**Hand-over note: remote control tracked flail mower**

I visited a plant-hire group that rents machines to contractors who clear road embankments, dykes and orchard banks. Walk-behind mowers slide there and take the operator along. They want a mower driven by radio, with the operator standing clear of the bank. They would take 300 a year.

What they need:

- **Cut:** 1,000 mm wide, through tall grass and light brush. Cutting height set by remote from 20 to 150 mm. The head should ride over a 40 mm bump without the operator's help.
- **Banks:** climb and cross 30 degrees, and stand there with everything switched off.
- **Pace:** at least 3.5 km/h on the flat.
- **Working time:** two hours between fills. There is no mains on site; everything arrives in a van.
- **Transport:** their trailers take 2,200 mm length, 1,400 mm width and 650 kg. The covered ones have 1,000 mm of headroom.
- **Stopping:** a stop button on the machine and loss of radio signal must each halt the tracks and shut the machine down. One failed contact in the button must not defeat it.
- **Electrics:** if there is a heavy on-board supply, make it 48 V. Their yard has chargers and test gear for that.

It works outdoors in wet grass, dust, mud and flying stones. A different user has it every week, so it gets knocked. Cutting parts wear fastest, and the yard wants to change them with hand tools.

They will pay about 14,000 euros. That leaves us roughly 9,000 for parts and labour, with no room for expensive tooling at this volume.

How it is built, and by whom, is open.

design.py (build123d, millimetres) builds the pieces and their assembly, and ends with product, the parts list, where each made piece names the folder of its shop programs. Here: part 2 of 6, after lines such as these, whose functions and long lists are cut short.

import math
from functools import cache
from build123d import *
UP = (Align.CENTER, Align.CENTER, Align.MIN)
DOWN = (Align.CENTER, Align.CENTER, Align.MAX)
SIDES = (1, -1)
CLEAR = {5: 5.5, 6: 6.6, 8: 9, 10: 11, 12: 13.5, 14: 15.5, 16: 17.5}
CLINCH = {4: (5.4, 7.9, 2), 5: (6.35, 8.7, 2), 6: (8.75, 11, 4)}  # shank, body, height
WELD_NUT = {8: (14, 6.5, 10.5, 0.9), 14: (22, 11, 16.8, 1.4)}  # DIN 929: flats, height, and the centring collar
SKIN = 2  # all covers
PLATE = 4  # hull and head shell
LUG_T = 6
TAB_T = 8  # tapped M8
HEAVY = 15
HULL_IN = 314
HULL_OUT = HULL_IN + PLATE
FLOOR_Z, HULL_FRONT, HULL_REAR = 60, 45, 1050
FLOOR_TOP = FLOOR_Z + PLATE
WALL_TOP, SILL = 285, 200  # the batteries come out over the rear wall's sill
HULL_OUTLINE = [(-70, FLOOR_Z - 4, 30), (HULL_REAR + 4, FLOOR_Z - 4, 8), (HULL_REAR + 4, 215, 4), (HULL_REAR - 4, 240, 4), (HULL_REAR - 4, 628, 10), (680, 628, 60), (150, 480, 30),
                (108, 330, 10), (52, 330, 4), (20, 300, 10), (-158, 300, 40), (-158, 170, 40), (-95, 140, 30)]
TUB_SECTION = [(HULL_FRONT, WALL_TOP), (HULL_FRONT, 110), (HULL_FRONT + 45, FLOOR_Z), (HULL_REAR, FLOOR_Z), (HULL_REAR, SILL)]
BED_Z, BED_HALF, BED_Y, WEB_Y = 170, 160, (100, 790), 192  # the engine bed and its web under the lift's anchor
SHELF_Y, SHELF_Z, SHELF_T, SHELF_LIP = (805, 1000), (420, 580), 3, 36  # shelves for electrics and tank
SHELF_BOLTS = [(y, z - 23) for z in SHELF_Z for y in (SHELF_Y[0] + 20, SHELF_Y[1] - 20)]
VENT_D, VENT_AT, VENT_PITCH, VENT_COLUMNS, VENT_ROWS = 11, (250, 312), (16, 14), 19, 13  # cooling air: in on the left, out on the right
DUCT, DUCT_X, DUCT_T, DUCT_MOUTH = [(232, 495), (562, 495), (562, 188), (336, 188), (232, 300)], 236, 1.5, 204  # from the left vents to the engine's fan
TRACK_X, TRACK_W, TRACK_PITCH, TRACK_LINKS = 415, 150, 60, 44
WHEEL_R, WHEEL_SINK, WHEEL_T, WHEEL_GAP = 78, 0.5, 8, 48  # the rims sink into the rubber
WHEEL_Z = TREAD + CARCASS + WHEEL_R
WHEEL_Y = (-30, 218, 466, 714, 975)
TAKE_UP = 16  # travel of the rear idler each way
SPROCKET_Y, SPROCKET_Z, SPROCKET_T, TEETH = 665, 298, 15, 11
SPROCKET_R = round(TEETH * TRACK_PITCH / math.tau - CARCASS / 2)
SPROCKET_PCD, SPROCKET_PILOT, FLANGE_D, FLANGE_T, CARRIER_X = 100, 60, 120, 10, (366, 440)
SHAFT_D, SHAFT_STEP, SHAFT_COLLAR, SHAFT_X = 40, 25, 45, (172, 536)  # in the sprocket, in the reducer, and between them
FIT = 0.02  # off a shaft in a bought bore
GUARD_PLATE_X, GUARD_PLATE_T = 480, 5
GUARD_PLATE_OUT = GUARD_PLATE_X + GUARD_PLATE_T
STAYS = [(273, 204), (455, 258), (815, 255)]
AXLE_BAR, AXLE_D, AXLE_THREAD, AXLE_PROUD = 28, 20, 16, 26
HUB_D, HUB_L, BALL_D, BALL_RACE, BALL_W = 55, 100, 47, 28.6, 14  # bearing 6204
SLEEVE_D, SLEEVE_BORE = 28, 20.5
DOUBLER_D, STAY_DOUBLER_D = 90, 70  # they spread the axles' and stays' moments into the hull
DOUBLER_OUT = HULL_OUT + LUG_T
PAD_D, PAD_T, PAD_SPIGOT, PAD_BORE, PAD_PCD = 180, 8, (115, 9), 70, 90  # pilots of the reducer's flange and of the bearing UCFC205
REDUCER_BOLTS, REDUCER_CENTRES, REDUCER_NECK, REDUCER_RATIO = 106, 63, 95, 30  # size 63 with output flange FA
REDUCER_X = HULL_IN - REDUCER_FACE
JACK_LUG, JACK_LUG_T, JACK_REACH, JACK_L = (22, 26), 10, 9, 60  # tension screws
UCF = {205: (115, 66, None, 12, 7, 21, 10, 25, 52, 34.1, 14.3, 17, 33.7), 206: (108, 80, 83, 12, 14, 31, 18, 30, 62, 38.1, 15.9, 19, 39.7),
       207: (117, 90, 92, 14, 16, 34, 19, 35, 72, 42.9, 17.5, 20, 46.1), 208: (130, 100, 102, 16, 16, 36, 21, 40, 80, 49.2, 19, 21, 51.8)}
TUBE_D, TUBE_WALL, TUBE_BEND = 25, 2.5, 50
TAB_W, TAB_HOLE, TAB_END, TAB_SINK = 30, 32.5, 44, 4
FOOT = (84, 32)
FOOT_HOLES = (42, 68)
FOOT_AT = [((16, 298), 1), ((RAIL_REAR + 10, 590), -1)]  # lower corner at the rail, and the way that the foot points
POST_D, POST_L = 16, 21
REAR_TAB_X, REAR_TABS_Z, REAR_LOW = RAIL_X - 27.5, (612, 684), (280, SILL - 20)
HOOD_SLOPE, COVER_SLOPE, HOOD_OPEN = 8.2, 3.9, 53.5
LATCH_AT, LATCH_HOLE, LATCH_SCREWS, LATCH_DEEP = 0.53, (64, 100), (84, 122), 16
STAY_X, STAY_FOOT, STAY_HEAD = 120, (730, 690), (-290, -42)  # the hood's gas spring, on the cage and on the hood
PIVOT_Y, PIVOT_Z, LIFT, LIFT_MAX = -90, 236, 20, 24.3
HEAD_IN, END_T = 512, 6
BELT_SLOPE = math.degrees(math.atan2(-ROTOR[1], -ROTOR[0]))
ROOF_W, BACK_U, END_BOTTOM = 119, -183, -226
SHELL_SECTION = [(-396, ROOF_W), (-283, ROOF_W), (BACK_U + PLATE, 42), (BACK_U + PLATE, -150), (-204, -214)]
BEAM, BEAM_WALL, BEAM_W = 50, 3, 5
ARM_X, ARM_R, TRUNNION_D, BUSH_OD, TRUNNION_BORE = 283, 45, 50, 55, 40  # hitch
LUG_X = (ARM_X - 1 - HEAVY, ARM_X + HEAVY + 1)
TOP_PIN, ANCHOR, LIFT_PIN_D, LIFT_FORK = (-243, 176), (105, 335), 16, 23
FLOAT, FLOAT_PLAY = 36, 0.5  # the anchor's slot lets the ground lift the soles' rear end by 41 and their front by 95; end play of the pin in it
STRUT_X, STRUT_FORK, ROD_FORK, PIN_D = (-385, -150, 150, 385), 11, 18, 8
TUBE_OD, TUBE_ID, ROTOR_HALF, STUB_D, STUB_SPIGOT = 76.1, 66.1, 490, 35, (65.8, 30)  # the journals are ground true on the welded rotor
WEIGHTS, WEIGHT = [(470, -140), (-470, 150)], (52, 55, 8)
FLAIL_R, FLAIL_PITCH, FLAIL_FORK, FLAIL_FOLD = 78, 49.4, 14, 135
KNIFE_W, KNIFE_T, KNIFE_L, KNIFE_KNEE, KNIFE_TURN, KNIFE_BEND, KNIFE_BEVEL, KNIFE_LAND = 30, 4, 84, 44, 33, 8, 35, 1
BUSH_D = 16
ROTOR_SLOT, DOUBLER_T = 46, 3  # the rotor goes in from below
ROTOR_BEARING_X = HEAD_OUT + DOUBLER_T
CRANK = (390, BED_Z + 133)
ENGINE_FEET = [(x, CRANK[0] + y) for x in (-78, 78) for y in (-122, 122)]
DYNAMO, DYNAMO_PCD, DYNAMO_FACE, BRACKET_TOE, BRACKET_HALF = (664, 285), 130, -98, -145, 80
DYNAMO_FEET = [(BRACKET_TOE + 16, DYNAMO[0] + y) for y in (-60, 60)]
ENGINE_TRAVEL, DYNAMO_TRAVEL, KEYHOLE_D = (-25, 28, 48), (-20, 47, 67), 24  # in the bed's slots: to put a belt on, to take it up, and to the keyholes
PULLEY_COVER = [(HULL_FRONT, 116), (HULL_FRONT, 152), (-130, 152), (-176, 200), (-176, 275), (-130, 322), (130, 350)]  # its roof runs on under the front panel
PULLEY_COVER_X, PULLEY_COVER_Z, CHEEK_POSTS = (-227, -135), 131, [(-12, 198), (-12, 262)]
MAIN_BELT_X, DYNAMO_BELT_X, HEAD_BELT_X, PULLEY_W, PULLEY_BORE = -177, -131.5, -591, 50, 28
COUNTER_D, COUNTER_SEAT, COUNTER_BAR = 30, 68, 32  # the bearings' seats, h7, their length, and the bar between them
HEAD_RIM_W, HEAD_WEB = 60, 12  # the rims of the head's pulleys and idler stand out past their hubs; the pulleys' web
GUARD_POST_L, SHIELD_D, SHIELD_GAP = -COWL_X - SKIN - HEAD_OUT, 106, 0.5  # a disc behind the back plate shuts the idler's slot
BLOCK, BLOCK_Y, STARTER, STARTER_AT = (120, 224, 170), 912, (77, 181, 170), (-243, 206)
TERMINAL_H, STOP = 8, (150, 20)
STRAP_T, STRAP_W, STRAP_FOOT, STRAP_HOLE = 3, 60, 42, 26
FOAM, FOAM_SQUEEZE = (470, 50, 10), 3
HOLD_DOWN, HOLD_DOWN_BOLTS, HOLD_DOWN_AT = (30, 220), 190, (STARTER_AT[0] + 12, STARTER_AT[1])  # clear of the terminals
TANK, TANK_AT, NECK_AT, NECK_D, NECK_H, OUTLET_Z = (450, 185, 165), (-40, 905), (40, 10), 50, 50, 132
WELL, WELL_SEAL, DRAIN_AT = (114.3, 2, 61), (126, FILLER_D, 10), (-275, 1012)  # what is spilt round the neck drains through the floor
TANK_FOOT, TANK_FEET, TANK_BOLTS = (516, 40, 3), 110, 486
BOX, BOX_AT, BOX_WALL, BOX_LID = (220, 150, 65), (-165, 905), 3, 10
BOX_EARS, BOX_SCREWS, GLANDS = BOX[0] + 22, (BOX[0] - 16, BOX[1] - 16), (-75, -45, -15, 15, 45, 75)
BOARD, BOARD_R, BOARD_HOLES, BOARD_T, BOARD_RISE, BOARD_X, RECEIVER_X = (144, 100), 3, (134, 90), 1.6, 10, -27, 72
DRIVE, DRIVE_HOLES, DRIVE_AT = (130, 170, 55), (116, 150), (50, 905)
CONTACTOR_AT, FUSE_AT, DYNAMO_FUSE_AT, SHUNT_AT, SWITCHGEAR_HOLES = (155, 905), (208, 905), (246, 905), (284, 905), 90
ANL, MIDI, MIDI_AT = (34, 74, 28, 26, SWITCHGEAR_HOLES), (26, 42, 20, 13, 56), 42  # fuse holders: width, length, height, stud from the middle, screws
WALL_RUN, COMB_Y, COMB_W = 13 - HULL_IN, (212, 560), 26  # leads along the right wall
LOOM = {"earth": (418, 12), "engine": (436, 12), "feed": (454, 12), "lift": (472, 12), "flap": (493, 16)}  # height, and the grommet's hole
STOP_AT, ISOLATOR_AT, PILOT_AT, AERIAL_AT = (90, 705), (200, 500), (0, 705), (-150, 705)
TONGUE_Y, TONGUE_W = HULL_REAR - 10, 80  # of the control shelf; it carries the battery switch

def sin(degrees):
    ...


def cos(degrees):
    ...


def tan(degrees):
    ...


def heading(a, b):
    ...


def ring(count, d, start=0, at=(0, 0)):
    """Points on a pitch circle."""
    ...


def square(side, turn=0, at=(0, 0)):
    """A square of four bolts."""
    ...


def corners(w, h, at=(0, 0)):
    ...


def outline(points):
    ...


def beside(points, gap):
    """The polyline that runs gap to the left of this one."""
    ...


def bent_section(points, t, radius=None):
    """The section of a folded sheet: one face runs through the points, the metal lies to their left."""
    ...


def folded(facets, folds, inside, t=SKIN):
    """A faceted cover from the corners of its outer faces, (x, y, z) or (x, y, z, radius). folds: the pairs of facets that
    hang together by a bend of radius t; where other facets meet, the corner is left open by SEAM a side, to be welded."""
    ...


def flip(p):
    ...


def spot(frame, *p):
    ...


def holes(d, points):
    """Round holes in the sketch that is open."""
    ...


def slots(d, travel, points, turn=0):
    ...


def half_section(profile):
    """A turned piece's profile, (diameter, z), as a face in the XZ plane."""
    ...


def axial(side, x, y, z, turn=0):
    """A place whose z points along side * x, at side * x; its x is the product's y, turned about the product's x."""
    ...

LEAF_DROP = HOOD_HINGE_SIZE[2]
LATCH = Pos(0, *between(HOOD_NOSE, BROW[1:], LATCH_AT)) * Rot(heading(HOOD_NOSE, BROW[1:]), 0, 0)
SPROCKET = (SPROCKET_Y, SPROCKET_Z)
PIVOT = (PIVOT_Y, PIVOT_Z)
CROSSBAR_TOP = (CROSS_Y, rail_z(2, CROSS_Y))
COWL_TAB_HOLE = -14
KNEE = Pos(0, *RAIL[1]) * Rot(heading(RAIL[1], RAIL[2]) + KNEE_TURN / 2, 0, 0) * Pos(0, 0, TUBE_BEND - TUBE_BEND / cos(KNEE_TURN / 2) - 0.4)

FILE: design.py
@cache
def make_hull_side():
    with BuildPart() as side:
        with BuildSketch(Plane.YZ):
            add(outline(HULL_OUTLINE))
            holes(SLEEVE_BORE, [(y, WHEEL_Z) for y in WHEEL_Y[:-1]])
            slots(SLEEVE_BORE, 2 * TAKE_UP, [(WHEEL_Y[-1], WHEEL_Z)])
            holes(CLEAR[16], STAYS)
            holes(TRUNNION_D + 0.6, [PIVOT])
            holes(PAD_SPIGOT[0] + 0.5, [SPROCKET])
            holes(CLEAR[10], square(REDUCER_BOLTS, 0, SPROCKET))
            holes(CLEAR[8], SHELF_BOLTS + FOOT_BOLTS)
            holes(VENT_D, VENTS)
        extrude(amount=PLATE)
    return side.part


def doubler(d, hole, travel=0):
    with BuildPart() as plate:
        with BuildSketch():
            if travel:
                SlotCenterToCenter(travel, d)
                slots(hole, travel, [(0, 0)])
            else:
                Circle(d / 2)
                holes(hole, [(0, 0)])
        extrude(amount=LUG_T)
    return plate.part


@cache
def make_axle_doubler():
    return doubler(DOUBLER_D, SLEEVE_BORE)


@cache
def make_idler_doubler():
    return doubler(DOUBLER_D, SLEEVE_BORE, 2 * TAKE_UP)


@cache
def make_stay_doubler():
    return doubler(STAY_DOUBLER_D, CLEAR[16])


FOOT_BOLTS = [(y + way * hole, z + FOOT[1] / 2) for (y, z), way in FOOT_AT for hole in FOOT_HOLES]
VENTS = [(VENT_AT[0] + VENT_PITCH[0] * (k + row % 2 / 2), VENT_AT[1] + VENT_PITCH[1] * row) for row in range(VENT_ROWS) for k in range(VENT_COLUMNS)]


def keyway(shaft_d, width, depth, length, z):
    """A closed keyway on the +x side of the shaft that is open."""
    with BuildSketch(Plane((shaft_d / 2 - depth, 0, z), x_dir=(0, 0, 1), z_dir=(1, 0, 0))) as slot:
        SlotOverall(length, width)
    return slot.sketch


def screwed_end(z, way, length):
    """Profile of an axle's M16 end, from its tip at z to the shoulder, with the thread's relief."""
    return [(d, z + way * dz) for d, dz in ((0, 0), (13, 0), (AXLE_THREAD, 1.5), (AXLE_THREAD, length - 4.15), (13, length - 4.15), (13, length))]


AXLE_X = (HULL_IN - AXLE_PROUD - TRACK_X, GUARD_PLATE_OUT + AXLE_PROUD - TRACK_X)
SEAT = HUB_L / 2 - BALL_W
AXLE_HALVES = [[*screwed_end(tip, -way, AXLE_PROUD + 1), (AXLE_D - 1, tip - way * (AXLE_PROUD + 1)), (AXLE_D - 0.01, tip - way * (AXLE_PROUD + 1.5)), (AXLE_D - 0.01, way * SEAT), (AXLE_BAR, way * SEAT)]
               for tip, way in zip(AXLE_X, (-1, 1))]
STAY_D, STAY_HALF = 25, (GUARD_PLATE_X - DOUBLER_OUT) / 2
STAY_END = [*screwed_end(STAY_HALF + GUARD_PLATE_T + AXLE_PROUD, -1, GUARD_PLATE_T + AXLE_PROUD), (STAY_D - 1, STAY_HALF), (STAY_D, STAY_HALF - 0.5)]
HUB_BORE = 40
HUB_END = [(HUB_BORE, SEAT), (BALL_D - 0.02, SEAT), (BALL_D - 0.02, HUB_L / 2 - 0.5), (BALL_D + 1, HUB_L / 2), (HUB_D - 2, HUB_L / 2), (HUB_D, HUB_L / 2 - 1)]
INNER_SLEEVE_L, OUTER_SLEEVE_L = TRACK_X - HUB_L / 2 - DOUBLER_OUT, GUARD_PLATE_X - TRACK_X - HUB_L / 2


CENTRE = (3.5, 3)  # a centre hole's mouth and depth


def centre_hole(z, way):
    return half_section([(0, z), (CENTRE[0], z), (0, z - way * CENTRE[1])])


def both_ends(end):
    return end + [(d, -z) for d, z in end[::-1]]


def sleeve_profile(d, bore, length, edge=0.5):
    return [(bore, 0), (d - 2 * edge, 0), (d, edge), (d, length - edge), (d - 2 * edge, length), (bore, length)]


@cache
def make_axle():
    with BuildPart() as axle:
        revolve(half_section(AXLE_HALVES[0] + AXLE_HALVES[1][::-1]), Axis.Z)
        for tip, way in zip(AXLE_X, (-1, 1)):
            revolve(centre_hole(tip, way), Axis.Z, mode=Mode.SUBTRACT)
    return axle.part


@cache
def make_stay():
    with BuildPart() as stay:
        revolve(half_section(both_ends(STAY_END)), Axis.Z)
    return stay.part


@cache
def make_wheel_hub():
    with BuildPart() as hub:
        revolve(half_section(both_ends(HUB_END)), Axis.Z)
    return hub.part


@cache
def make_wheel_disc():
    with BuildPart() as disc:
        with BuildSketch():
            Circle(WHEEL_R + WHEEL_SINK)
            holes(HUB_D + 0.2, [(0, 0)])
            holes(26, ring(6, 108))
        extrude(amount=WHEEL_T)
    return disc.part


@cache
def make_inner_sleeve():
    with BuildPart() as sleeve:
        revolve(half_section(sleeve_profile(SLEEVE_D, SLEEVE_BORE, INNER_SLEEVE_L)), Axis.Z)
    return sleeve.part


@cache
def make_outer_sleeve():
    with BuildPart() as sleeve:
        revolve(half_section(sleeve_profile(SLEEVE_D, SLEEVE_BORE, OUTER_SLEEVE_L)), Axis.Z)
    return sleeve.part


@cache
def make_tension_lug():
    with BuildPart() as lug:
        with BuildSketch():
            add(outline([(-JACK_REACH, -JACK_LUG[1] / 2), (JACK_LUG[0] - JACK_REACH, -JACK_LUG[1] / 2, 6), (JACK_LUG[0] - JACK_REACH, JACK_LUG[1] / 2, 6), (-JACK_REACH, JACK_LUG[1] / 2)]))
            holes(8, [(0, 0)])
        extrude(amount=JACK_LUG_T)
    return lug.part


@cache
def make_sprocket():
    with BuildPart() as sprocket:
        with BuildSketch():
            Circle(SPROCKET_R)
            with PolarLocations(SPROCKET_R, TEETH):
                add(outline([(-3, -14), (13, -7, 4), (13, 7, 4), (-3, 14)]))
            holes(SPROCKET_PILOT + 0.3, [(0, 0)])
            holes(CLEAR[10], ring(4, SPROCKET_PCD, 45))
            holes(36, ring(4, 126))
        extrude(amount=SPROCKET_T)
    return sprocket.part


INNER_BEARING_X = HULL_OUT + PAD_T
SHAFT_SHOULDER = INNER_BEARING_X + UCF[205][6] - UCF[205][10] + UCF[205][9] + 1 - SHAFT_X[0]
SHAFT_L, HUB_SEAT = SHAFT_X[1] - SHAFT_X[0], CARRIER_X[0] - SHAFT_X[0]
REDUCER_END = [(0, 0), (SHAFT_STEP - 2, 0), (SHAFT_STEP - FIT, 1), (SHAFT_STEP - FIT, SHAFT_SHOULDER - 0.8), (SHAFT_STEP + 1.6, SHAFT_SHOULDER), (32, SHAFT_SHOULDER), (SHAFT_COLLAR, HUB_SEAT - 4)]
SPROCKET_END = [(0, SHAFT_L), (SHAFT_D - 2, SHAFT_L), (SHAFT_D - FIT, SHAFT_L - 1), (SHAFT_D - FIT, HUB_SEAT), (SHAFT_COLLAR, HUB_SEAT)]
DRIVE_KEYWAYS = [(SHAFT_STEP, 8, 4, 100, REDUCER_X - SHAFT_X[0]), (SHAFT_D, 12, 5, 70, sum(CARRIER_X) / 2 + 1 - SHAFT_X[0])]  # DIN 6885; 87 MPa on the flanks at 300 N m
CARRIER_IN, CARRIER_OUT = (x - TRACK_X + SPROCKET_T / 2 for x in CARRIER_X)  # from the sprocket's seat
CARRIER_ENDS = [[(SHAFT_D, tip - way * 0.5), (SHAFT_D + 1, tip), (SPROCKET_PILOT - 2, tip), (SPROCKET_PILOT, tip - way), (SPROCKET_PILOT, face), (FLANGE_D - 1, face), (FLANGE_D, face - way * 0.5)]
                for way, tip, face in ((-1, CARRIER_IN, -FLANGE_T), (1, CARRIER_OUT, 0))]
HUB_KEYWAY = (12, 23.3)
HUB_GRUBS = [Rot(0, 0, turn) * Pos(SHAFT_D / 2 + 8, 0, (CARRIER_IN - FLANGE_T) / 2) * Rot(0, 90, 0) for turn in (90, 180)]


@cache
def make_drive_shaft():
    with BuildPart() as shaft:
        revolve(half_section(REDUCER_END + SPROCKET_END[::-1]), Axis.Z)
        for tip, way in ((0, -1), (SHAFT_L, 1)):
            revolve(centre_hole(tip, way), Axis.Z, mode=Mode.SUBTRACT)
        for slot in DRIVE_KEYWAYS:
            extrude(keyway(*slot), amount=6, mode=Mode.SUBTRACT)
    return shaft.part


@cache
def make_sprocket_hub():
    with BuildPart() as hub:
        revolve(half_section(CARRIER_ENDS[0] + CARRIER_ENDS[1][::-1]), Axis.Z)
        Box(*HUB_KEYWAY[::-1], 2 * (CARRIER_OUT - CARRIER_IN), align=(Align.MIN, Align.CENTER, Align.CENTER), mode=Mode.SUBTRACT)
        with Locations(*ring(4, SPROCKET_PCD, 45)):
            Hole(10 / 2)
        with Locations(*HUB_GRUBS):
            Cylinder(8 / 2, 20, mode=Mode.SUBTRACT)
    return hub.part


# ---------------------------------------------------------------- hull

MAIN_STRAP_HOLES = [(side * (2 * BLOCK[0] + STRAP_HOLE), BLOCK_Y) for side in SIDES]
STARTER_STRAP_HOLES = [(HOLD_DOWN_AT[0], HOLD_DOWN_AT[1] + side * HOLD_DOWN_BOLTS / 2) for side in SIDES]
MIDI_HOLES = [(0, way * MIDI_AT + side * MIDI[4] / 2) for way in SIDES for side in SIDES]
PULLEY_COVER_BOLTS = [(MAIN_BELT_X + side * 18, PULLEY_COVER_Z) for side in SIDES]


@cache
def make_tub():
    with BuildPart() as tub:
        with BuildSketch(Plane.YZ):
            add(bent_section(TUB_SECTION, PLATE))
        extrude(amount=HULL_IN, both=True)
        with BuildSketch(Plane.XZ.offset(-HULL_FRONT)):
            with Locations((MAIN_BELT_X, WALL_TOP)):
                RectangleRounded(PULLEY_W + 10, 2 * (WALL_TOP - 168), 8)
            with Locations(*PULLEY_COVER_BOLTS):
                Circle(WELD_NUT[8][2] / 2)
        extrude(amount=-PLATE, mode=Mode.SUBTRACT)
        with BuildSketch(Plane.XZ.offset(-HULL_REAR)):
            with Locations(REAR_LOW, flip(REAR_LOW)):
                Circle(WELD_NUT[8][2] / 2)
        extrude(amount=PLATE, mode=Mode.SUBTRACT)
        with BuildSketch(Plane.XY.offset(FLOOR_Z)):
            with Locations(*MAIN_STRAP_HOLES, *STARTER_STRAP_HOLES):
                Circle(CLEAR[8] / 2)
            with Locations(*corners(440, 180, (0, 600))):  # drains
                Circle(10)
            with Locations(DRAIN_AT):
                Circle(NIPPLE[1][0] / 2 + 0.15)
        extrude(amount=PLATE, mode=Mode.SUBTRACT)
    return tub.part


@cache
def make_engine_bed():
    with BuildPart() as bed:
        with BuildSketch(Plane.XZ.offset(-BED_Y[0])):
            add(bent_section([(BED_HALF, FLOOR_TOP), (BED_HALF, BED_Z), (-BED_HALF, BED_Z), (-BED_HALF, FLOOR_TOP)], PLATE))
        extrude(amount=BED_Y[0] - BED_Y[1])
        with BuildSketch(Plane.XY.offset(BED_Z)):
            for feet, (slack, _, keyhole) in ((ENGINE_FEET, ENGINE_TRAVEL), (DYNAMO_FEET, DYNAMO_TRAVEL)):
                with Locations(*((x, y + (slack + keyhole) / 2) for x, y in feet)):
                    RectangleRounded(CLEAR[10], keyhole - slack + CLEAR[10], 0.5)
                with Locations(*((x, y + keyhole) for x, y in feet)):
                    Circle(KEYHOLE_D / 2)
            with Locations((0, CRANK[0])):
                RectangleRounded(100, 200, 20)
            with Locations((25, DYNAMO[0] + 15)):
                RectangleRounded(190, 150, 20)
        extrude(amount=-PLATE, mode=Mode.SUBTRACT)
        with BuildSketch(Plane.YZ):
            with Locations(*((y, FLOOR_TOP + 48) for y in (CRANK[0] - 98, CRANK[0] + 98, DYNAMO[0] - 10))):
                RectangleRounded(160, 64, 16)
        extrude(amount=BED_HALF, both=True, mode=Mode.SUBTRACT)
    return bed.part


@cache
def make_bed_web():
    w, h = 2 * (BED_HALF - PLATE), BED_Z - PLATE - FLOOR_TOP
    with BuildPart() as web:
        with BuildSketch(Plane.XZ) as flat:
            Rectangle(w, h, align=(Align.CENTER, Align.MIN))
            chamfer(flat.vertices(), 15)  # clear the bends, and let water by
        extrude(amount=LUG_T)
    return web.part


@cache
def make_cable_comb():
    low, high = LOOM["earth"][0] - 13, LOOM["flap"][0] + 15
    with BuildPart() as comb:
        with BuildSketch(Plane.XZ):
            add(outline([(-HULL_IN, low), (COMB_W - HULL_IN, low, 8), (COMB_W - HULL_IN, high, 8), (-HULL_IN, high, 8)]))
            for z, hole in LOOM.values():
                holes(hole, [(WALL_RUN, z)])
        extrude(amount=-SKIN)
    return comb.part


LUG_R, LOCK_SINK = 58, 17
LOCK_AT = (HEAVY / 2, PIVOT_Y, PIVOT_Z + LUG_R)


def lift_lug(tapped):
    y, z = PIVOT
    with BuildPart() as lug:
        with BuildSketch(Plane.YZ):
            add(outline([(HULL_FRONT, z - 76), (HULL_FRONT, z + 46), (y + 85, z + 46, 20), (y + 60, z + LUG_R, 20), (y - LUG_R, z + LUG_R, 20), (y - LUG_R, z - LUG_R, 20), (y + 60, z - LUG_R, 20)]))
            holes(TRUNNION_D + 0.3, [PIVOT])
            if tapped:
                holes(10, square(UCF[206][2], 0, PIVOT))
        extrude(amount=HEAVY)
        with Locations(LOCK_AT):  # a grub screw keeps the trunnion from turning
            Cylinder(CLEAR[8] / 2, LOCK_SINK, align=DOWN, mode=Mode.SUBTRACT)
            Cylinder(8 / 2, LUG_R, align=DOWN, mode=Mode.SUBTRACT)
    return lug.part


@cache
def make_lift_lug():
    return lift_lug(False)


@cache
def make_bearing_lug():
    return lift_lug(True)


@cache
def make_anchor_lug():
    y, z = ANCHOR
    with BuildPart() as lug:
        with BuildSketch(Plane.YZ):
            add(outline([(HULL_FRONT + PLATE, BED_Z), (y + 95, BED_Z), (y + FLOAT + 22, z + 26, 24), (y - 20, z + 26, 24), (y - 20, z - 35, 20), (HULL_FRONT + PLATE, WALL_TOP - 10)]))
            slots(LIFT_PIN_D + 0.3, FLOAT, [(y + FLOAT / 2, z)])
            add(outline([(y - 28, BED_Z + 26, 12), (y + 60, BED_Z + 26, 12), (y + 36, z - 52, 12), (y + 4, z - 52, 12), (y - 28, z - 76, 12)]), mode=Mode.SUBTRACT)
        extrude(amount=HEAVY)
    return lug.part


PAD_BACK = [(PAD_BORE, -PAD_SPIGOT[1]), (PAD_SPIGOT[0] - 2, -PAD_SPIGOT[1]), (PAD_SPIGOT[0] - FIT, 1 - PAD_SPIGOT[1]), (PAD_SPIGOT[0] - FIT, 0), (PAD_D, 0)]
PAD_FRONT = [(PAD_D, PAD_T - 1), (PAD_D - 2, PAD_T), (PAD_BORE + 2, PAD_T), (PAD_BORE, PAD_T - 1)]


@cache
def make_drive_pad():  # it keeps the reducer and the inner bearing on one axis
    with BuildPart() as pad:
        revolve(half_section(PAD_BACK + PAD_FRONT), Axis.Z)
        with Locations(*ring(4, PAD_PCD, 45)):
            Hole(10 / 2)
        with Locations(*square(REDUCER_BOLTS)):
            Hole(CLEAR[10] / 2)
    return pad.part


@cache
def make_air_duct():
    face, rim = ([(x, *p) for p in DUCT] for x in (DUCT_X, HULL_IN))
    walls = {f"wall {k}": [face[k - 1], face[k], rim[k], rim[k - 1]] for k in range(len(DUCT))}
    with BuildPart() as duct:
        add(folded({"face": face, **walls}, [("face", wall) for wall in walls], (HULL_IN, *CRANK), DUCT_T))
        with BuildSketch(Plane.YZ.offset(DUCT_X)):
            with Locations(CRANK):
                Circle(DUCT_MOUTH / 2)
        extrude(amount=DUCT_T, mode=Mode.SUBTRACT)
    return duct.part


@cache
def make_battery_stop():
    with BuildPart() as stop:
        with BuildSketch(Plane.XZ):
            add(outline([(-STOP[0] / 2, 0), (STOP[0] / 2, 0), (STOP[0] / 2, STOP[1], 5), (-STOP[0] / 2, STOP[1], 5)]))
        extrude(amount=PLATE)
    return stop.part


@cache
def make_battery_strap():
    half, top = 2 * BLOCK[0], BLOCK[2] + FOAM[2] - FOAM_SQUEEZE
    leg = half + 0.5
    with BuildPart() as hat:
        with BuildSketch(Plane.XZ):
            add(bent_section([(-half - STRAP_FOOT, 0), (-leg, 0), (-leg, top), (leg, top), (leg, 0), (half + STRAP_FOOT, 0)], STRAP_T))
        extrude(amount=STRAP_W / 2, both=True)
        with Locations(*((side * (half + STRAP_HOLE), 0) for side in SIDES)):
            Hole(CLEAR[8] / 2)
    return hat.part


@cache
def make_starter_strap():
    with BuildPart() as bar:
        with BuildSketch():
            RectangleRounded(*HOLD_DOWN, 8)
            holes(CLEAR[8], [(0, way * HOLD_DOWN_BOLTS / 2) for way in SIDES])
            holes(5, MIDI_HOLES)
        extrude(amount=TAB_T)
    return bar.part


def shelf(nut, points):
    with BuildPart() as tray:
        with BuildSketch(Plane.XZ.offset(-SHELF_Y[0])):
            add(bent_section([(HULL_IN, -SHELF_LIP), (HULL_IN, 0), (-HULL_IN, 0), (-HULL_IN, -SHELF_LIP)], SHELF_T))
        extrude(amount=SHELF_Y[0] - SHELF_Y[1])
        with BuildSketch(Plane.YZ):
            with Locations(*((y, z - SHELF_Z[0]) for y, z in SHELF_BOLTS[:2])):
                Circle(CLEAR[8] / 2)
        extrude(amount=HULL_IN, both=True, mode=Mode.SUBTRACT)
        with Locations(*points):
            Hole(CLINCH[nut][0] / 2, SHELF_T)
    return tray.part


BOX_HOLES = [(BOX_AT[0] + side * BOX_EARS / 2, BOX_AT[1]) for side in SIDES]
GEAR_HOLES = [*corners(*DRIVE_HOLES, DRIVE_AT), *((x, y + side * SWITCHGEAR_HOLES / 2) for x, y in (CONTACTOR_AT, FUSE_AT, DYNAMO_FUSE_AT, SHUNT_AT) for side in SIDES), *BOX_HOLES]
TANK_HOLES = corners(TANK_BOLTS, TANK_FEET, TANK_AT)


@cache
def make_control_shelf():
    x, z, back = ISOLATOR_AT[0], ISOLATOR_AT[1] - SHELF_Z[0], TONGUE_Y - SHELF_T
    with BuildPart() as tray:
        add(shelf(5, GEAR_HOLES))
        with BuildSketch(Plane.YZ.offset(x)):
            add(bent_section([(back, z + 32), (back, 0), (SHELF_Y[1], 0)], SHELF_T))
        extrude(amount=TONGUE_W / 2, both=True)
        fillet(tray.edges().filter_by(Axis.Y).group_by(Axis.Z)[-1], 20)
        with Locations(facing(1, x, TONGUE_Y, z)):
            Hole(22.3 / 2, SHELF_T)
        with BuildSketch():
            with Locations(BOX_AT):
                RectangleRounded(BOX[0] - 40, BOX[1] - 40, 15)
        extrude(amount=-SHELF_T, mode=Mode.SUBTRACT)
    return tray.part


@cache
def make_tank_shelf():
    with BuildPart() as tray:
        add(shelf(6, TANK_HOLES))
        with BuildSketch():
            with Locations(TANK_AT):
                RectangleRounded(TANK[0] - 40, TANK_FEET - TANK_FOOT[1], 15)
        extrude(amount=-SHELF_T, mode=Mode.SUBTRACT)
    return tray.part


@cache
def make_tank_tray():
    with BuildPart() as tray:
        with BuildSketch(Plane.XZ):
            add(bent_section([(-TANK[0] / 2, TANK[2]), (-TANK[0] / 2, 0), (TANK[0] / 2, 0), (TANK[0] / 2, TANK[2])], SKIN))
        extrude(amount=TANK[1] / 2, both=True)
        fillet(tray.edges().filter_by(Axis.X).group_by(Axis.Z)[-1], 2.25 * SKIN)
    return tray.part


@cache
def make_tank_top():
    with BuildPart() as top:
        with BuildSketch(Plane.YZ):
            add(bent_section([(TANK[1] / 2, SKIN), (TANK[1] / 2, TANK[2]), (-TANK[1] / 2, TANK[2]), (-TANK[1] / 2, SKIN)], SKIN))
        extrude(amount=TANK[0] / 2 - SKIN, both=True)
        fillet(top.edges().filter_by(Axis.Y).group_by(Axis.Z)[0], 1.25 * SKIN)
        with Locations((*NECK_AT, TANK[2])):
            Hole(NECK_D / 2 - 3, SKIN)
        with BuildSketch(Plane.XZ.offset(TANK[1] / 2)):
            with Locations((0, OUTLET_Z)):
                Circle(OUTLET[1][0] / 2 + 0.15)
        extrude(amount=-SKIN, mode=Mode.SUBTRACT)
    return top.part


@cache
def make_tank_foot():
    with BuildPart() as foot:
        with BuildSketch():
            RectangleRounded(*TANK_FOOT[:2], 5)
            holes(CLEAR[6], [(side * TANK_BOLTS / 2, 0) for side in SIDES])
        extrude(amount=TANK_FOOT[2])
    return foot.part


NIPPLE = [(5, -SKIN), (8, -SKIN), (8, 0), (20, 0), (20, 4), (8, 4), (8, 15), (9.5, 15), (9.5, 16.5), (7, 22), (5, 22)]
OUTLET = [(16, -SKIN), (21, -SKIN), (21, 0), (25, 0), (25, 9.5), (24, 10), (16, 10)]  # M16 x 1.5
WELL_DRAIN = axial(-1, WELL[0] / 2, 0, 12)


@cache
def make_tank_outlet():
    with BuildPart() as outlet:
        revolve(half_section(OUTLET), Axis.Z)
    return outlet.part


@cache
def make_drain_tail():
    with BuildPart() as tail:
        revolve(half_section(NIPPLE), Axis.Z)
    return tail.part


@cache
def make_spill_well():
    d, wall, height = WELL
    with BuildPart() as well:
        Cylinder(d / 2, 2 * height, align=UP)
        Hole(d / 2 - wall)
        split(bisect_by=Plane(Pos(0, 0, height) * Rot(COVER_SLOPE, 0, 0)), keep=Keep.BOTTOM)
        with Locations(WELL_DRAIN):
            Cylinder(NIPPLE[1][0] / 2 + 0.15, 6 * wall, mode=Mode.SUBTRACT)
    return well.part


@cache
def make_generator_bracket():
    face, top = DYNAMO_FACE - TAB_T, DYNAMO[1] + 70
    with BuildPart() as bracket:
        with BuildSketch(Plane.XZ.offset(-DYNAMO[0])):
            add(bent_section([(BRACKET_TOE, BED_Z), (DYNAMO_FACE, BED_Z), (DYNAMO_FACE, top)], TAB_T))
        extrude(amount=BRACKET_HALF, both=True)
        fillet(bracket.edges().filter_by(Axis.X).group_by(Axis.Z)[-1], 30)
        with BuildSketch(Plane.YZ.offset(face)):
            with Locations(DYNAMO):
                Circle(30)
            with Locations(*ring(4, DYNAMO_PCD, 45, DYNAMO)):
                Circle(CLEAR[8] / 2)
        extrude(amount=TAB_T, mode=Mode.SUBTRACT)
        with Locations(*((*p, BED_Z + TAB_T) for p in DYNAMO_FEET)):
            Hole(CLEAR[10] / 2, TAB_T)
    return bracket.part

@cache
def make_pulley_cover():
    with BuildPart() as cover:
        with BuildSketch(Plane.YZ.offset(PULLEY_COVER_X[0])):
            add(bent_section(PULLEY_COVER, SKIN))
        extrude(amount=PULLEY_COVER_X[1] - PULLEY_COVER_X[0])
        with BuildSketch(Plane.XZ.offset(-HULL_FRONT)):
            with Locations(*PULLEY_COVER_BOLTS):
                Circle(CLEAR[8] / 2)
        extrude(amount=SKIN, mode=Mode.SUBTRACT)
    return cover.part


def cover_side(rim):
    """A side of the pulley cover; it reaches over the hull's front wall as a skirt."""
    skirt = WALL_TOP + 2
    return outline([(HULL_FRONT - 4, rim[1][1], 3), *((*p, 3.5) for p in rim[2:-1]), (*rim[-1], 4), (rim[-1][0], skirt, 10), (HULL_FRONT - 4, skirt, 3)])


@cache
def make_cover_end():
    with BuildPart() as end:
        with BuildSketch(Plane.YZ):
            add(cover_side(beside(PULLEY_COVER, SKIN / 2)))  # half over the cover's edge, for the weld
        extrude(amount=SKIN)
    return end.part


@cache
def make_cover_cheek():  # it stays on the bearing's lug when the cover comes off
    with BuildPart() as cheek:
        with BuildSketch(Plane.YZ):
            add(cover_side(beside(PULLEY_COVER, SKIN)))
            holes(48, [PIVOT])
            holes(CLEAR[8], CHEEK_POSTS)
        extrude(amount=-SKIN)
    return cheek.part


@cache
def make_striker():
    nose = [spot(LATCH, 0, y, z)[1:] for y, z in ((-62, -LATCH_DEEP), (-40, -LATCH_DEEP), (-21, -36), (-21, -42.2), (-37, -42.2), (-37, -62))]  # its edge lies past the paddle's axis: a pull shuts the hook
    y, z = spot(KNEE, 0, 0, 0)[1:]
    with BuildPart() as striker:
        with BuildSketch(Plane.YZ):
            add(outline([(y - 9, z), *nose, (y + 9, z)]))
            holes(TUBE_D, [(y, z)])
        extrude(amount=LUG_T / 2, both=True)
    return striker.part


@cache
def make_stay_bracket():
    with BuildPart() as bracket:
        with BuildSketch(Plane(Pos(0, *CROSSBAR_TOP) * Location(Plane.YZ) * Rot(0, 0, heading(CROSSBAR_TOP, STAY_FOOT)))):
            reach = math.dist(CROSSBAR_TOP, STAY_FOOT)
            add(outline([(5, -11), (40, -22, 20), (reach + 13, -13, 12), (reach + 13, 13, 12), (34, 6, 20), (5, 11)]))  # it arches over the tank
            holes(TUBE_D, [(0, 0)])
            holes(PIN_D + 0.3, [(reach, 0)])
        extrude(amount=LUG_T)
    return bracket.part


@cache
def make_hood_lug():
    y, z = STAY_HEAD
    with BuildPart() as lug:
        with BuildSketch(Plane.YZ):
            add(outline([(y - 40, -LEAF_DROP - SKIN), (y + 20, -LEAF_DROP - SKIN), (y + 12, z - 13, 11), (y - 12, z - 13, 11)]))
            holes(PIN_D + 0.3, [STAY_HEAD])
        extrude(amount=LUG_T)
    return lug.part


@cache
def make_relay_board():
    with BuildPart() as board:
        with BuildSketch():
            RectangleRounded(*BOARD, BOARD_R)
            holes(3.2, corners(*BOARD_HOLES))
        extrude(amount=BOARD_T)
    return board.part


# ---------------------------------------------------------------- hitch, rotor and drive line

BEAM_U = BACK_U + PLATE + BEAM / 2


@cache
def make_beam():
    with BuildPart() as beam:
        with BuildSketch(Plane.YZ):
            RectangleRounded(BEAM, BEAM, 2 * BEAM_WALL)
            RectangleRounded(BEAM - 2 * BEAM_WALL, BEAM - 2 * BEAM_WALL, BEAM_WALL, mode=Mode.SUBTRACT)
        extrude(amount=HEAD_IN, both=True)
    return beam.part


@cache
def make_lift_arm():
    back, low, high = BACK_U + PLATE, BEAM_W - BEAM / 2, BEAM_W + BEAM / 2
    with BuildPart() as arm:
        with BuildSketch(Plane.YZ):
            add(outline([(back, low), (back, -104), (back + 25, -104, 10), (10, -ARM_R, 30), (ARM_R, -ARM_R / 2, 30), (ARM_R, ARM_R, 42), (-60, ARM_R, 60), (back + BEAM, high - 8), (back + BEAM, low)]))
            holes(BUSH_OD, [(0, 0)])
        extrude(amount=HEAVY)
    return arm.part


@cache
def make_top_lug():
    y, z = TOP_PIN
    knee, back, beam = *SHELL_SECTION[1:3], BEAM_W + BEAM / 2  # its heel stands on the beam
    with BuildPart() as lug:
        with BuildSketch(Plane.YZ):
            add(outline([(knee[0] - 24, ROOF_W), knee, back, (back[0], beam), (back[0] + BEAM - 8, beam), (y + 22, z + 22, 20), (y - 16, z + 22, 20)]))
            holes(LIFT_PIN_D + 0.3, [TOP_PIN])
        extrude(amount=HEAVY)
    return lug.part


TRUNNION_L = HULL_OUT - LUG_X[0] + 1  # to the circlip, with room for the welded lugs' tolerance
TRUNNION = [(46, -4), (59, -4), (60, -3.5), (60, 0), (TRUNNION_D - 0.06, 0), (TRUNNION_D - 0.06, TRUNNION_L), (47, TRUNNION_L), (47, TRUNNION_L + 2.15),
            (TRUNNION_D - 0.06, TRUNNION_L + 2.15), (TRUNNION_D - 0.06, TRUNNION_L + 6), (TRUNNION_D - 2, TRUNNION_L + 7), (TRUNNION_BORE, TRUNNION_L + 7),
            (TRUNNION_BORE, -0.5), (46, -0.5)]  # the recess clears the bearing's inner ring


@cache
def make_trunnion():  # hollow: the countershaft runs through the right one
    with BuildPart() as trunnion:
        revolve(half_section(TRUNNION), Axis.Z)
    return trunnion.part


SHAFT_TUBE = (42.4, 2.6, HEAD_IN - HULL_OUT - 12)


@cache
def make_shaft_tube():
    with BuildPart() as tube:
        with BuildSketch(Plane.YZ):
            Circle(SHAFT_TUBE[0] / 2)
            Circle(SHAFT_TUBE[0] / 2 - SHAFT_TUBE[1], mode=Mode.SUBTRACT)
        extrude(amount=SHAFT_TUBE[2])
    return tube.part


@cache
def make_guard_tab():
    with BuildPart() as tab:
        with BuildSketch():
            add(outline([(0, -TAB_W / 2), (0, TAB_W / 2), (COWL_TAB_HOLE - 10, TAB_W / 2, 6), (COWL_TAB_HOLE - 10, -TAB_W / 2, 6)]))
            holes(6, [(COWL_TAB_HOLE, 0)])
        extrude(amount=-LUG_T)
    return tab.part


GUARD_POST, GUARD_POST_THREAD = sleeve_profile(POST_D, 6.8, GUARD_POST_L), 20
IDLER_SPACER = sleeve_profile(30, 12.5, GUARD_POST_L - SKIN - SHIELD_GAP)


@cache
def make_guard_post():
    with BuildPart() as post:
        revolve(half_section(GUARD_POST), Axis.Z)
        with Locations((0, 0, GUARD_POST_L)):
            Hole(8 / 2, GUARD_POST_THREAD)
    return post.part


@cache
def make_idler_spacer():
    with BuildPart() as spacer:
        revolve(half_section(IDLER_SPACER), Axis.Z)
    return spacer.part


@cache
def make_idler_shield():
    with BuildPart() as shield:
        with BuildSketch():
            Circle(SHIELD_D / 2)
            holes(12.5, [(0, 0)])
        extrude(amount=SKIN)
    return shield.part


@cache
def make_slot_cover():
    with BuildPart() as cover:
        with BuildSketch(Plane.YZ):
            add(outline([(-72, 52, 10), (52, 74, 10), (76, -60, 30), (60, -122, 5), (-45, -116, 5)]))
            holes(ROTOR_SLOT, [(0, 0)])
            holes(CLEAR[12], square(UCF[207][2], BELT_SLOPE))
        extrude(amount=DOUBLER_T)
    return cover.part


@cache
def make_rotor_tube():  # cold-drawn precision tube: it is too long for the lathe to bore
    with BuildPart() as tube:
        with BuildSketch(Plane.YZ):
            Circle(TUBE_OD / 2)
            Circle(TUBE_ID / 2, mode=Mode.SUBTRACT)
        extrude(amount=ROTOR_HALF, both=True)
    return tube.part


@cache
def make_balance_weight():
    r, arc, t = WEIGHT
    with BuildPart() as weight:
        with BuildSketch(Plane.YZ):
            Circle(r)
            Polygon((0, 0), *((side * 2 * r * tan(arc / 2), -2 * r) for side in (-1, 1)), align=None, mode=Mode.INTERSECT)
            holes(TUBE_OD, [(0, 0)])
        extrude(amount=t / 2, both=True)
    return weight.part


STUB_SHOULDER = ROTOR_BEARING_X + UCF[207][6] - UCF[207][10] - ROTOR_HALF - 2  # short of the bearing, whose grub screws locate the rotor
STUB_SEAT = -HEAD_BELT_X - PULLEY_W / 2 - ROTOR_HALF
STUB = [(0, -STUB_SPIGOT[1]), (STUB_SPIGOT[0] - 2, -STUB_SPIGOT[1]), (STUB_SPIGOT[0], 1 - STUB_SPIGOT[1]), (STUB_SPIGOT[0], 0), (75, 0), (75, 4), (73, 5), (42, 5), (42, STUB_SHOULDER), (STUB_D - FIT, STUB_SHOULDER), (STUB_D - FIT, STUB_SEAT - 1), (STUB_D - 2, STUB_SEAT)]
END_BOLT_DEPTH = 25


def pulley_seat(z, way=1):
    """Profile of a keyed seat from its shoulder at z; it ends 1 inside the pulley, so that the end bolt clamps."""
    return [(PULLEY_BORE - FIT, z), (PULLEY_BORE - FIT, z + way * (PULLEY_W - 2)), (PULLEY_BORE - 2, z + way * (PULLEY_W - 1)), (0, z + way * (PULLEY_W - 1))]


def end_bolt_hole(z, way):
    """M10 in a shaft's end at z: its thread, then the tapping drill and its point."""
    return half_section([(d, z - way * dz) for d, dz in ((0, 0), (10, 0), (10, END_BOLT_DEPTH), (8.5, END_BOLT_DEPTH), (8.5, END_BOLT_DEPTH + 5), (0, END_BOLT_DEPTH + 7.55))])


LEFT_STUB, RIGHT_STUB = [*STUB, (0, STUB_SEAT)], [*STUB, *pulley_seat(STUB_SEAT)]
PULLEY_KEYWAY = (PULLEY_BORE, 8, 4, 40)  # DIN 6885
COUNTER_HALF = (MAIN_BELT_X - HEAD_BELT_X - PULLEY_W) / 2
COUNTER_END = [*pulley_seat(COUNTER_HALF)[::-1], (COUNTER_D - 0.6, COUNTER_HALF), (COUNTER_D - FIT / 2, COUNTER_HALF - 0.5),
               (COUNTER_D - FIT / 2, COUNTER_HALF - COUNTER_SEAT), (COUNTER_BAR, COUNTER_HALF - COUNTER_SEAT - 3)]


@cache
def make_left_stub():
    with BuildPart() as stub:
        revolve(half_section(LEFT_STUB), Axis.Z)
        revolve(centre_hole(STUB_SEAT, 1), Axis.Z, mode=Mode.SUBTRACT)
    return stub.part


@cache
def make_right_stub():
    with BuildPart() as stub:
        revolve(half_section(RIGHT_STUB), Axis.Z)
        revolve(end_bolt_hole(RIGHT_STUB[-1][1], 1), Axis.Z, mode=Mode.SUBTRACT)
        extrude(keyway(*PULLEY_KEYWAY, STUB_SEAT + PULLEY_W / 2), amount=5, mode=Mode.SUBTRACT)
    return stub.part


@cache
def make_countershaft():
    with BuildPart() as shaft:
        revolve(half_section(both_ends(COUNTER_END)), Axis.Z)
        for way in SIDES:
            revolve(end_bolt_hole(way * COUNTER_END[0][1], way), Axis.Z, mode=Mode.SUBTRACT)
            extrude(keyway(*PULLEY_KEYWAY, way * (COUNTER_HALF + PULLEY_W / 2)), amount=5, mode=Mode.SUBTRACT)
    return shaft.part


@cache
def make_rotor_lug():
    with BuildPart() as lug:
        with BuildSketch(Plane.YZ):
            add(outline([(-19, -20), (-15, -FLAIL_R - 15, 14), (15, -FLAIL_R - 15, 14), (19, -20)]))
            holes(TUBE_OD, [(0, 0)])
            holes(10.4, [(0, -FLAIL_R)])
        extrude(amount=LUG_T)
    return lug.part


FLAIL_BUSH = sleeve_profile(BUSH_D, 10.2, FLAIL_FORK, 0.3)


@cache
def make_flail_bush():
    with BuildPart() as bush:
        revolve(half_section(FLAIL_BUSH), Axis.Z)
    return bush.part


KNIFE_LEG = round((KNIFE_L - KNIFE_KNEE - KNIFE_T * sin(KNIFE_TURN)) / cos(KNIFE_TURN))
KNIFE_EYE = Rot(-KNIFE_TURN, 0, 0) * Pos(0, KNIFE_KNEE, 0)
STRAIGHT_EDGE, BENT_EDGE = (-KNIFE_L, -KNIFE_KNEE - 6), (-KNIFE_LEG, -8)


def bevels(span):
    """What the wheel takes off both long edges, between these y."""
    half, run = KNIFE_W / 2, (KNIFE_T - KNIFE_LAND) / tan(KNIFE_BEVEL)
    with BuildPart() as ground:
        with BuildSketch(Plane.XZ.offset(-span[0])):
            for side in SIDES:
                add(outline([(side * half, KNIFE_LAND), (side * half, KNIFE_T), (side * (half - run), KNIFE_T)]))
        extrude(amount=span[0] - span[1])
    return ground.part


def straight_blank():
    with BuildPart() as knife:
        with BuildSketch():
            Circle(KNIFE_W / 2)
            Rectangle(KNIFE_W, KNIFE_L, align=(Align.CENTER, Align.MAX))
            holes(BUSH_D + 0.5, [(0, 0)])
        extrude(amount=KNIFE_T)
    return knife.part


def bent_blank():
    with BuildPart() as knife:
        with BuildSketch(Plane.YZ):
            add(bent_section([(-KNIFE_LEG, 0), (0, 0), spot(KNIFE_EYE, 0, 0, 0)[1:]], KNIFE_T, KNIFE_BEND))
        extrude(amount=KNIFE_W / 2, both=True)
        with BuildSketch(Plane(KNIFE_EYE)):
            Circle(KNIFE_W / 2)
        extrude(amount=KNIFE_T)
        with Locations(KNIFE_EYE):
            Cylinder(BUSH_D / 2 + 0.25, 3 * KNIFE_T, mode=Mode.SUBTRACT)
    return knife.part


@cache
def make_straight_knife():
    with BuildPart() as knife:
        add(straight_blank())
        add(bevels(STRAIGHT_EDGE), mode=Mode.SUBTRACT)
    return knife.part


@cache
def make_bent_knife():
    with BuildPart() as knife:
        add(bent_blank())
        add(bevels(BENT_EDGE), mode=Mode.SUBTRACT)
    return knife.part


# ---------------------------------------------------------------- bought: fasteners

FLANGE_BOLT = {6: (10, 6.6, 14.2), 8: (13, 8.1, 18), 10: (15, 9.2, 22.3), 12: (16, 11.5, 26.6), 14: (18, 12.8, 30.5), 16: (21, 14.4, 35)}  # DIN 6921: flats, height, flange
FLANGE_NUT = {5: (8, 5, 11.8), 8: (13, 8, 17.9), 10: (15, 10, 21.8), 12: (18, 12, 26), 14: (21, 14, 29.9), 16: (24, 16, 34.5)}  # DIN 6923
BUTTON_HEAD = {3: (5.7, 1.65, 2), 4: (7.6, 2.2, 2.5), 5: (9.5, 2.75, 3), 6: (10.5, 3.3, 4), 12: (21, 6.6, 8)}  # ISO 7380: head, height, key


def flanged_head(d, flats, height, flange_d):
    with BuildPart() as head:
        with BuildSketch():
            RegularPolygon(flats / 2, 6, major_radius=False)
        extrude(amount=height)
        revolve(half_section([(0, 0), (flange_d, 0), (flange_d, 0.15 * d), (1.17 * flats, 0.15 * d + 0.22 * (flange_d - 1.17 * flats)), (0, 0.15 * d + 0.22 * (flange_d - 1.17 * flats))]), Axis.Z)
    return head.part


def shank(d, length):
    return half_section([(0, 0), (d, 0), (d, 0.6 - length), (d - 1.2, -length), (0, -length)])


@cache
def make_bolt(d, length):
    with BuildPart() as bolt:
        add(flanged_head(d, *FLANGE_BOLT[d]))
        revolve(shank(d, length), Axis.Z)
    return bolt.part


@cache
def make_nut(d):
    with BuildPart() as nut:
        add(flanged_head(d, *FLANGE_NUT[d]))
        Hole(d / 2)
    return nut.part


CUP_HEAD = (22.3, 5.8, 10.5, 3.7)  # ISO 8678 M10: head, its height, square neck, its height


@cache
def make_carriage_bolt(length):
    head, height, neck, deep = CUP_HEAD
    with BuildPart() as bolt:
        revolve(half_section([(0, 0), (head, 0), (head, 0.8), (0.6 * head, height, 9), (0, height)]), Axis.Z)
        Box(neck, neck, deep, align=DOWN)
        revolve(shank(10, length), Axis.Z)
    return bolt.part


@cache
def make_screw(d, length, cap=False):
    head, height, key = (1.5 * d + 1, d, 0.75 * d) if cap else BUTTON_HEAD[d]
    with BuildPart() as screw:
        revolve(half_section([(0, 0), (head, 0), (head, height * (0.9 if cap else 0.2)), *[(0.8 * head, 0.7 * height)] * (not cap), (head * (0.9 if cap else 0.5), height), (0, height)]), Axis.Z)
        revolve(shank(d, length), Axis.Z)
        with BuildSketch(Plane.XY.offset(height)):
            RegularPolygon(key / 2, 6, major_radius=False)
        extrude(amount=-0.55 * height, mode=Mode.SUBTRACT)
    return screw.part


@cache
def make_countersunk_screw(d, length):  # ISO 10642
    head = 2.24 * d
    with BuildPart() as screw:
        revolve(half_section([(0, 0), (head, 0), (d, (d - head) / 2), (d, 0.5 - length), (d - 1, -length), (0, -length)]), Axis.Z)
        with BuildSketch():
            RegularPolygon(0.3 * d, 6, major_radius=False)
        extrude(amount=-0.4 * d, mode=Mode.SUBTRACT)
    return screw.part


@cache
def make_ring(d, bore, length):
    """Washers, bushes and bearing rings."""
    with BuildPart() as part:
        Cylinder(d / 2, length, align=UP)
        Hole(bore / 2)
    return part.part


@cache
def make_panel_nut(d, flats, height):
    with BuildPart() as nut:
        with BuildSketch():
            RegularPolygon(flats / 2, 6, major_radius=False)
            holes(d, [(0, 0)])
        extrude(amount=height)
    return nut.part


@cache
def make_weld_nut(d):
    flats, height, collar, deep = WELD_NUT[d]
    with BuildPart() as nut:
        add(make_panel_nut(d, flats, height))
        Cylinder(collar / 2 - 0.05, deep, align=DOWN)
        Hole(d / 2)
    return nut.part


@cache
def make_clinch_nut(d):
    shank_d, body, height = CLINCH[d]
    with BuildPart() as nut:
        revolve(half_section([(d, -0.9), (shank_d, -0.9), (shank_d, 0), (body, 0), (body, height), (d, height)]), Axis.Z)
    return nut.part


@cache
def make_key(width, height, length):
    with BuildPart() as key:
        with BuildSketch():
            SlotOverall(length, width)
        extrude(amount=height)
    return key.part


CLEVIS = {8: (14, 3, 2, 3.5, 1.6, 32), 16: (25, 4.5, 4, 6, 3, 60)}  # ISO 2341 B: head, height, cross hole, its distance from the tip; the R-clip's wire and length


@cache
def make_clevis_pin(d, length):
    head, height, hole, end = CLEVIS[d][:4]
    with BuildPart() as pin:
        revolve(half_section([(0, height), (head - 2, height), (head, height - 1), (head, 0), (d, 0), (d, 1 - length), (d - 1.5, -length), (0, -length)]), Axis.Z)
        with Locations((0, 0, end - length)):
            Cylinder(hole / 2, 2 * d, rotation=(0, 90, 0), mode=Mode.SUBTRACT)
    return pin.part


@cache
def make_r_clip(pin):
    wire, length = CLEVIS[pin][4:]
    grip, loop, bend, y = (pin + wire) / 2 + 0.05, 2.4 * wire, 2 * wire, 3.2 * wire
    x = math.sqrt((grip + bend) ** 2 - y ** 2)
    back = -x - math.sqrt((bend + loop) ** 2 - (y - loop) ** 2)
    f, g, tip = loop / (loop + bend), grip / (grip + bend), length + back - loop - wire / 2
    with BuildPart() as clip:
        with BuildLine() as path:
            Line((tip, 0), (back, 0))
            a = TangentArc((back, 0), (back + f * (-x - back), loop + f * (y - loop)), tangent=(-1, 0))
            b = TangentArc(a @ 1, (-g * x, g * y), tangent=a % 1)
            c = TangentArc(b @ 1, (g * x, g * y), tangent=b % 1)
            TangentArc(c @ 1, (x + 0.77 * bend, y - 0.64 * bend), tangent=c % 1)
        with BuildSketch(Plane((tip, 0, 0), z_dir=(-1, 0, 0))):
            Circle(wire / 2)
        sweep(path=path.line)
    return clip.part


@cache
def make_circlip():  # DIN 471, 50 x 2
    inner, lug, back, hole, wide, gap = 47 / 2, 6.9, 5.1, 2.5, 5, 6.3
    across = gap / 2 + wide / 2
    with BuildPart() as clip:
        with BuildSketch() as flat:
            with Locations((0, 0.2 * back)):
                Circle(inner + 0.8 * back)
            with Locations((-across, -0.6 * inner), (across, -0.6 * inner)):
                Rectangle(wide, inner + lug, align=(Align.CENTER, Align.MAX))
            Circle(inner + lug, mode=Mode.INTERSECT)
            Circle(inner, mode=Mode.SUBTRACT)
            Rectangle(gap, inner + 2 * lug, align=(Align.CENTER, Align.MAX), mode=Mode.SUBTRACT)
            fillet(flat.vertices(), 0.15 * back)
            holes(hole, [(side * across, -math.sqrt((inner + lug - hole) ** 2 - across ** 2)) for side in SIDES])
        extrude(amount=2)
    return clip.part


# ---------------------------------------------------------------- bought: bearings, pulleys and belts

def cap_ears(size):
    return [(side * (UCF[size][1] / 2 + 5), 0) for side in SIDES]


@cache
def make_flange_bearing(size):
    side, hub, bolts, hole, thick, height, middle, _, seat, _, _, outer, rim = UCF[size]
    with BuildPart() as unit:
        with BuildSketch():
            RectangleRounded(side, side, (side - bolts) / 2)
            holes(hole, square(bolts))
        extrude(amount=thick)
        revolve(half_section([(0, thick), (hub, thick), (0.94 * hub, height), (0, height)]), Axis.Z)
        if size > 206:  # bosses for the end cover
            with Locations(*cap_ears(size)):
                Box(18, 13, height, align=UP)
            with Locations(*((*p, height) for p in cap_ears(size))):
                Hole(5 / 2, 14)
        with Locations((0, 0, (thick + height) / 2)):  # grease nipple
            Cylinder(3, hub / 2 + 8, rotation=(90, 0, 0), align=UP)
        revolve(half_section([(0, 0), (0.72 * side, 0), (0.72 * side, 5), (seat - 8, 5), (seat - 8, middle - outer / 2), (rim + 0.1, middle - outer / 2), (rim + 0.1, middle + outer / 2),
                              (seat - 8, middle + outer / 2), (seat - 8, height), (0, height)]), Axis.Z, mode=Mode.SUBTRACT)
    return unit.part


@cache
def make_piloted_bearing():
    d, hub, _, hole, thick, height, middle, _, seat, _, _, outer, rim = UCF[205]
    bore = [(seat - 6, height), (seat - 6, middle + outer / 2), (rim + 0.1, middle + outer / 2), (rim + 0.1, middle - outer / 2), (seat - 6, middle - outer / 2), (seat + 4, -6)]
    with BuildPart() as unit:
        revolve(half_section([*bore, (PAD_BORE - 1, -6), (PAD_BORE - FIT, -5.5), (PAD_BORE - FIT, 0), (d, 0), (d, thick), (hub, thick), (0.94 * hub, height)]), Axis.Z)
        with Locations(*ring(4, PAD_PCD, 45)):
            Hole(hole / 2)
        with Locations((0, -seat / 2, (thick + height) / 2)):  # grease nipple
            Cylinder(3, 14, rotation=(90, 0, 0), align=UP)
    return unit.part


GRUB = {205: 6, 206: 6, 207: 8, 208: 8}


def grub_places(size):
    """The tops of an insert's two grub screws, which are as long as they are thick."""
    *_, middle, bore, _, length, short, _, _ = UCF[size]
    return [Rot(0, 0, turn) * Pos(bore / 2 + GRUB[size], 0, middle - short + length - GRUB[size] / 2 - 1.5) * Rot(0, 90, 0) for turn in (60, 180)]


@cache
def make_bearing_insert(size):
    *_, middle, bore, _, length, short, _, rim = UCF[size]
    with BuildPart() as insert:
        with Locations((0, 0, middle - short)):
            Cylinder(rim / 2, length, align=UP)
        Hole(bore / 2)
        with Locations(*grub_places(size)):
            Cylinder(GRUB[size] / 2, GRUB[size] + 2, align=DOWN, mode=Mode.SUBTRACT)
    return insert.part


@cache
def make_grub_screw(d):
    with BuildPart() as screw:
        revolve(shank(d, d), Axis.Z)
        with BuildSketch():
            RegularPolygon(d / 4, 6, major_radius=False)
        extrude(amount=-d / 2, mode=Mode.SUBTRACT)
    return screw.part


CAP_H, CAP_EAR = 24, 12


@cache
def make_bearing_cap(size):
    d = 0.94 * UCF[size][1]
    with BuildPart() as cap:
        revolve(half_section([(d - 8, 0), (d, 0), (d, CAP_H, 5), (0, CAP_H), (0, CAP_H - 4), (d - 8, CAP_H - 4)]), Axis.Z)
        with BuildSketch():
            SlotCenterToCenter(2 * cap_ears(size)[0][0], 13)
            holes(d - 4, [(0, 0)])
            holes(CLEAR[5], cap_ears(size))
        extrude(amount=CAP_EAR)
    return cap.part


def v_rim(pd, grooves):
    """The rim of an SPA pulley, ISO 4183, from -z to +z."""
    od, half = pd + 5.5, (15 * grooves + 5) / 2
    return [(od, -half), *((d, 15 * (k - (grooves - 1) / 2) + z) for k in range(grooves) for d, z in ((od, -6.35), (od - 27.6, -1.6), (od - 27.6, 1.6), (od, 6.35))), (od, half)]


def pk_rim(pd, grooves):
    """The rim of a ribbed PK pulley, ISO 9982."""
    return [(pd, -HEAD_RIM_W / 2), *((d, 3.56 * (k - (grooves - 1) / 2) + z) for k in range(grooves) for d, z in ((pd, -1.5), (pd - 6.6, -0.3), (pd - 6.6, 0.3), (pd, 1.5))), (pd, HEAD_RIM_W / 2)]


def hub_keyway(bore):
    with Locations((bore / 4 + 1.65, 0, 0)):
        Box(bore / 2 + 3.3, 8 if bore > 26 else 6.35, 300, mode=Mode.SUBTRACT)


@cache
def make_pulley(pd, grooves, bore):
    rim = v_rim(pd, grooves)
    under_rim = min(d for d, _ in rim) - 12
    half, dish = rim[-1][1], [(under_rim, 0), (under_rim - 2, 12), (50, 12), (48, 0)]
    with BuildPart() as pulley:
        revolve(half_section([(bore, -half), *((d, z - half) for d, z in dish[::-1]), *rim, *((d, half - z) for d, z in dish), (bore, half)]), Axis.Z)
        hub_keyway(bore)
    return pulley.part
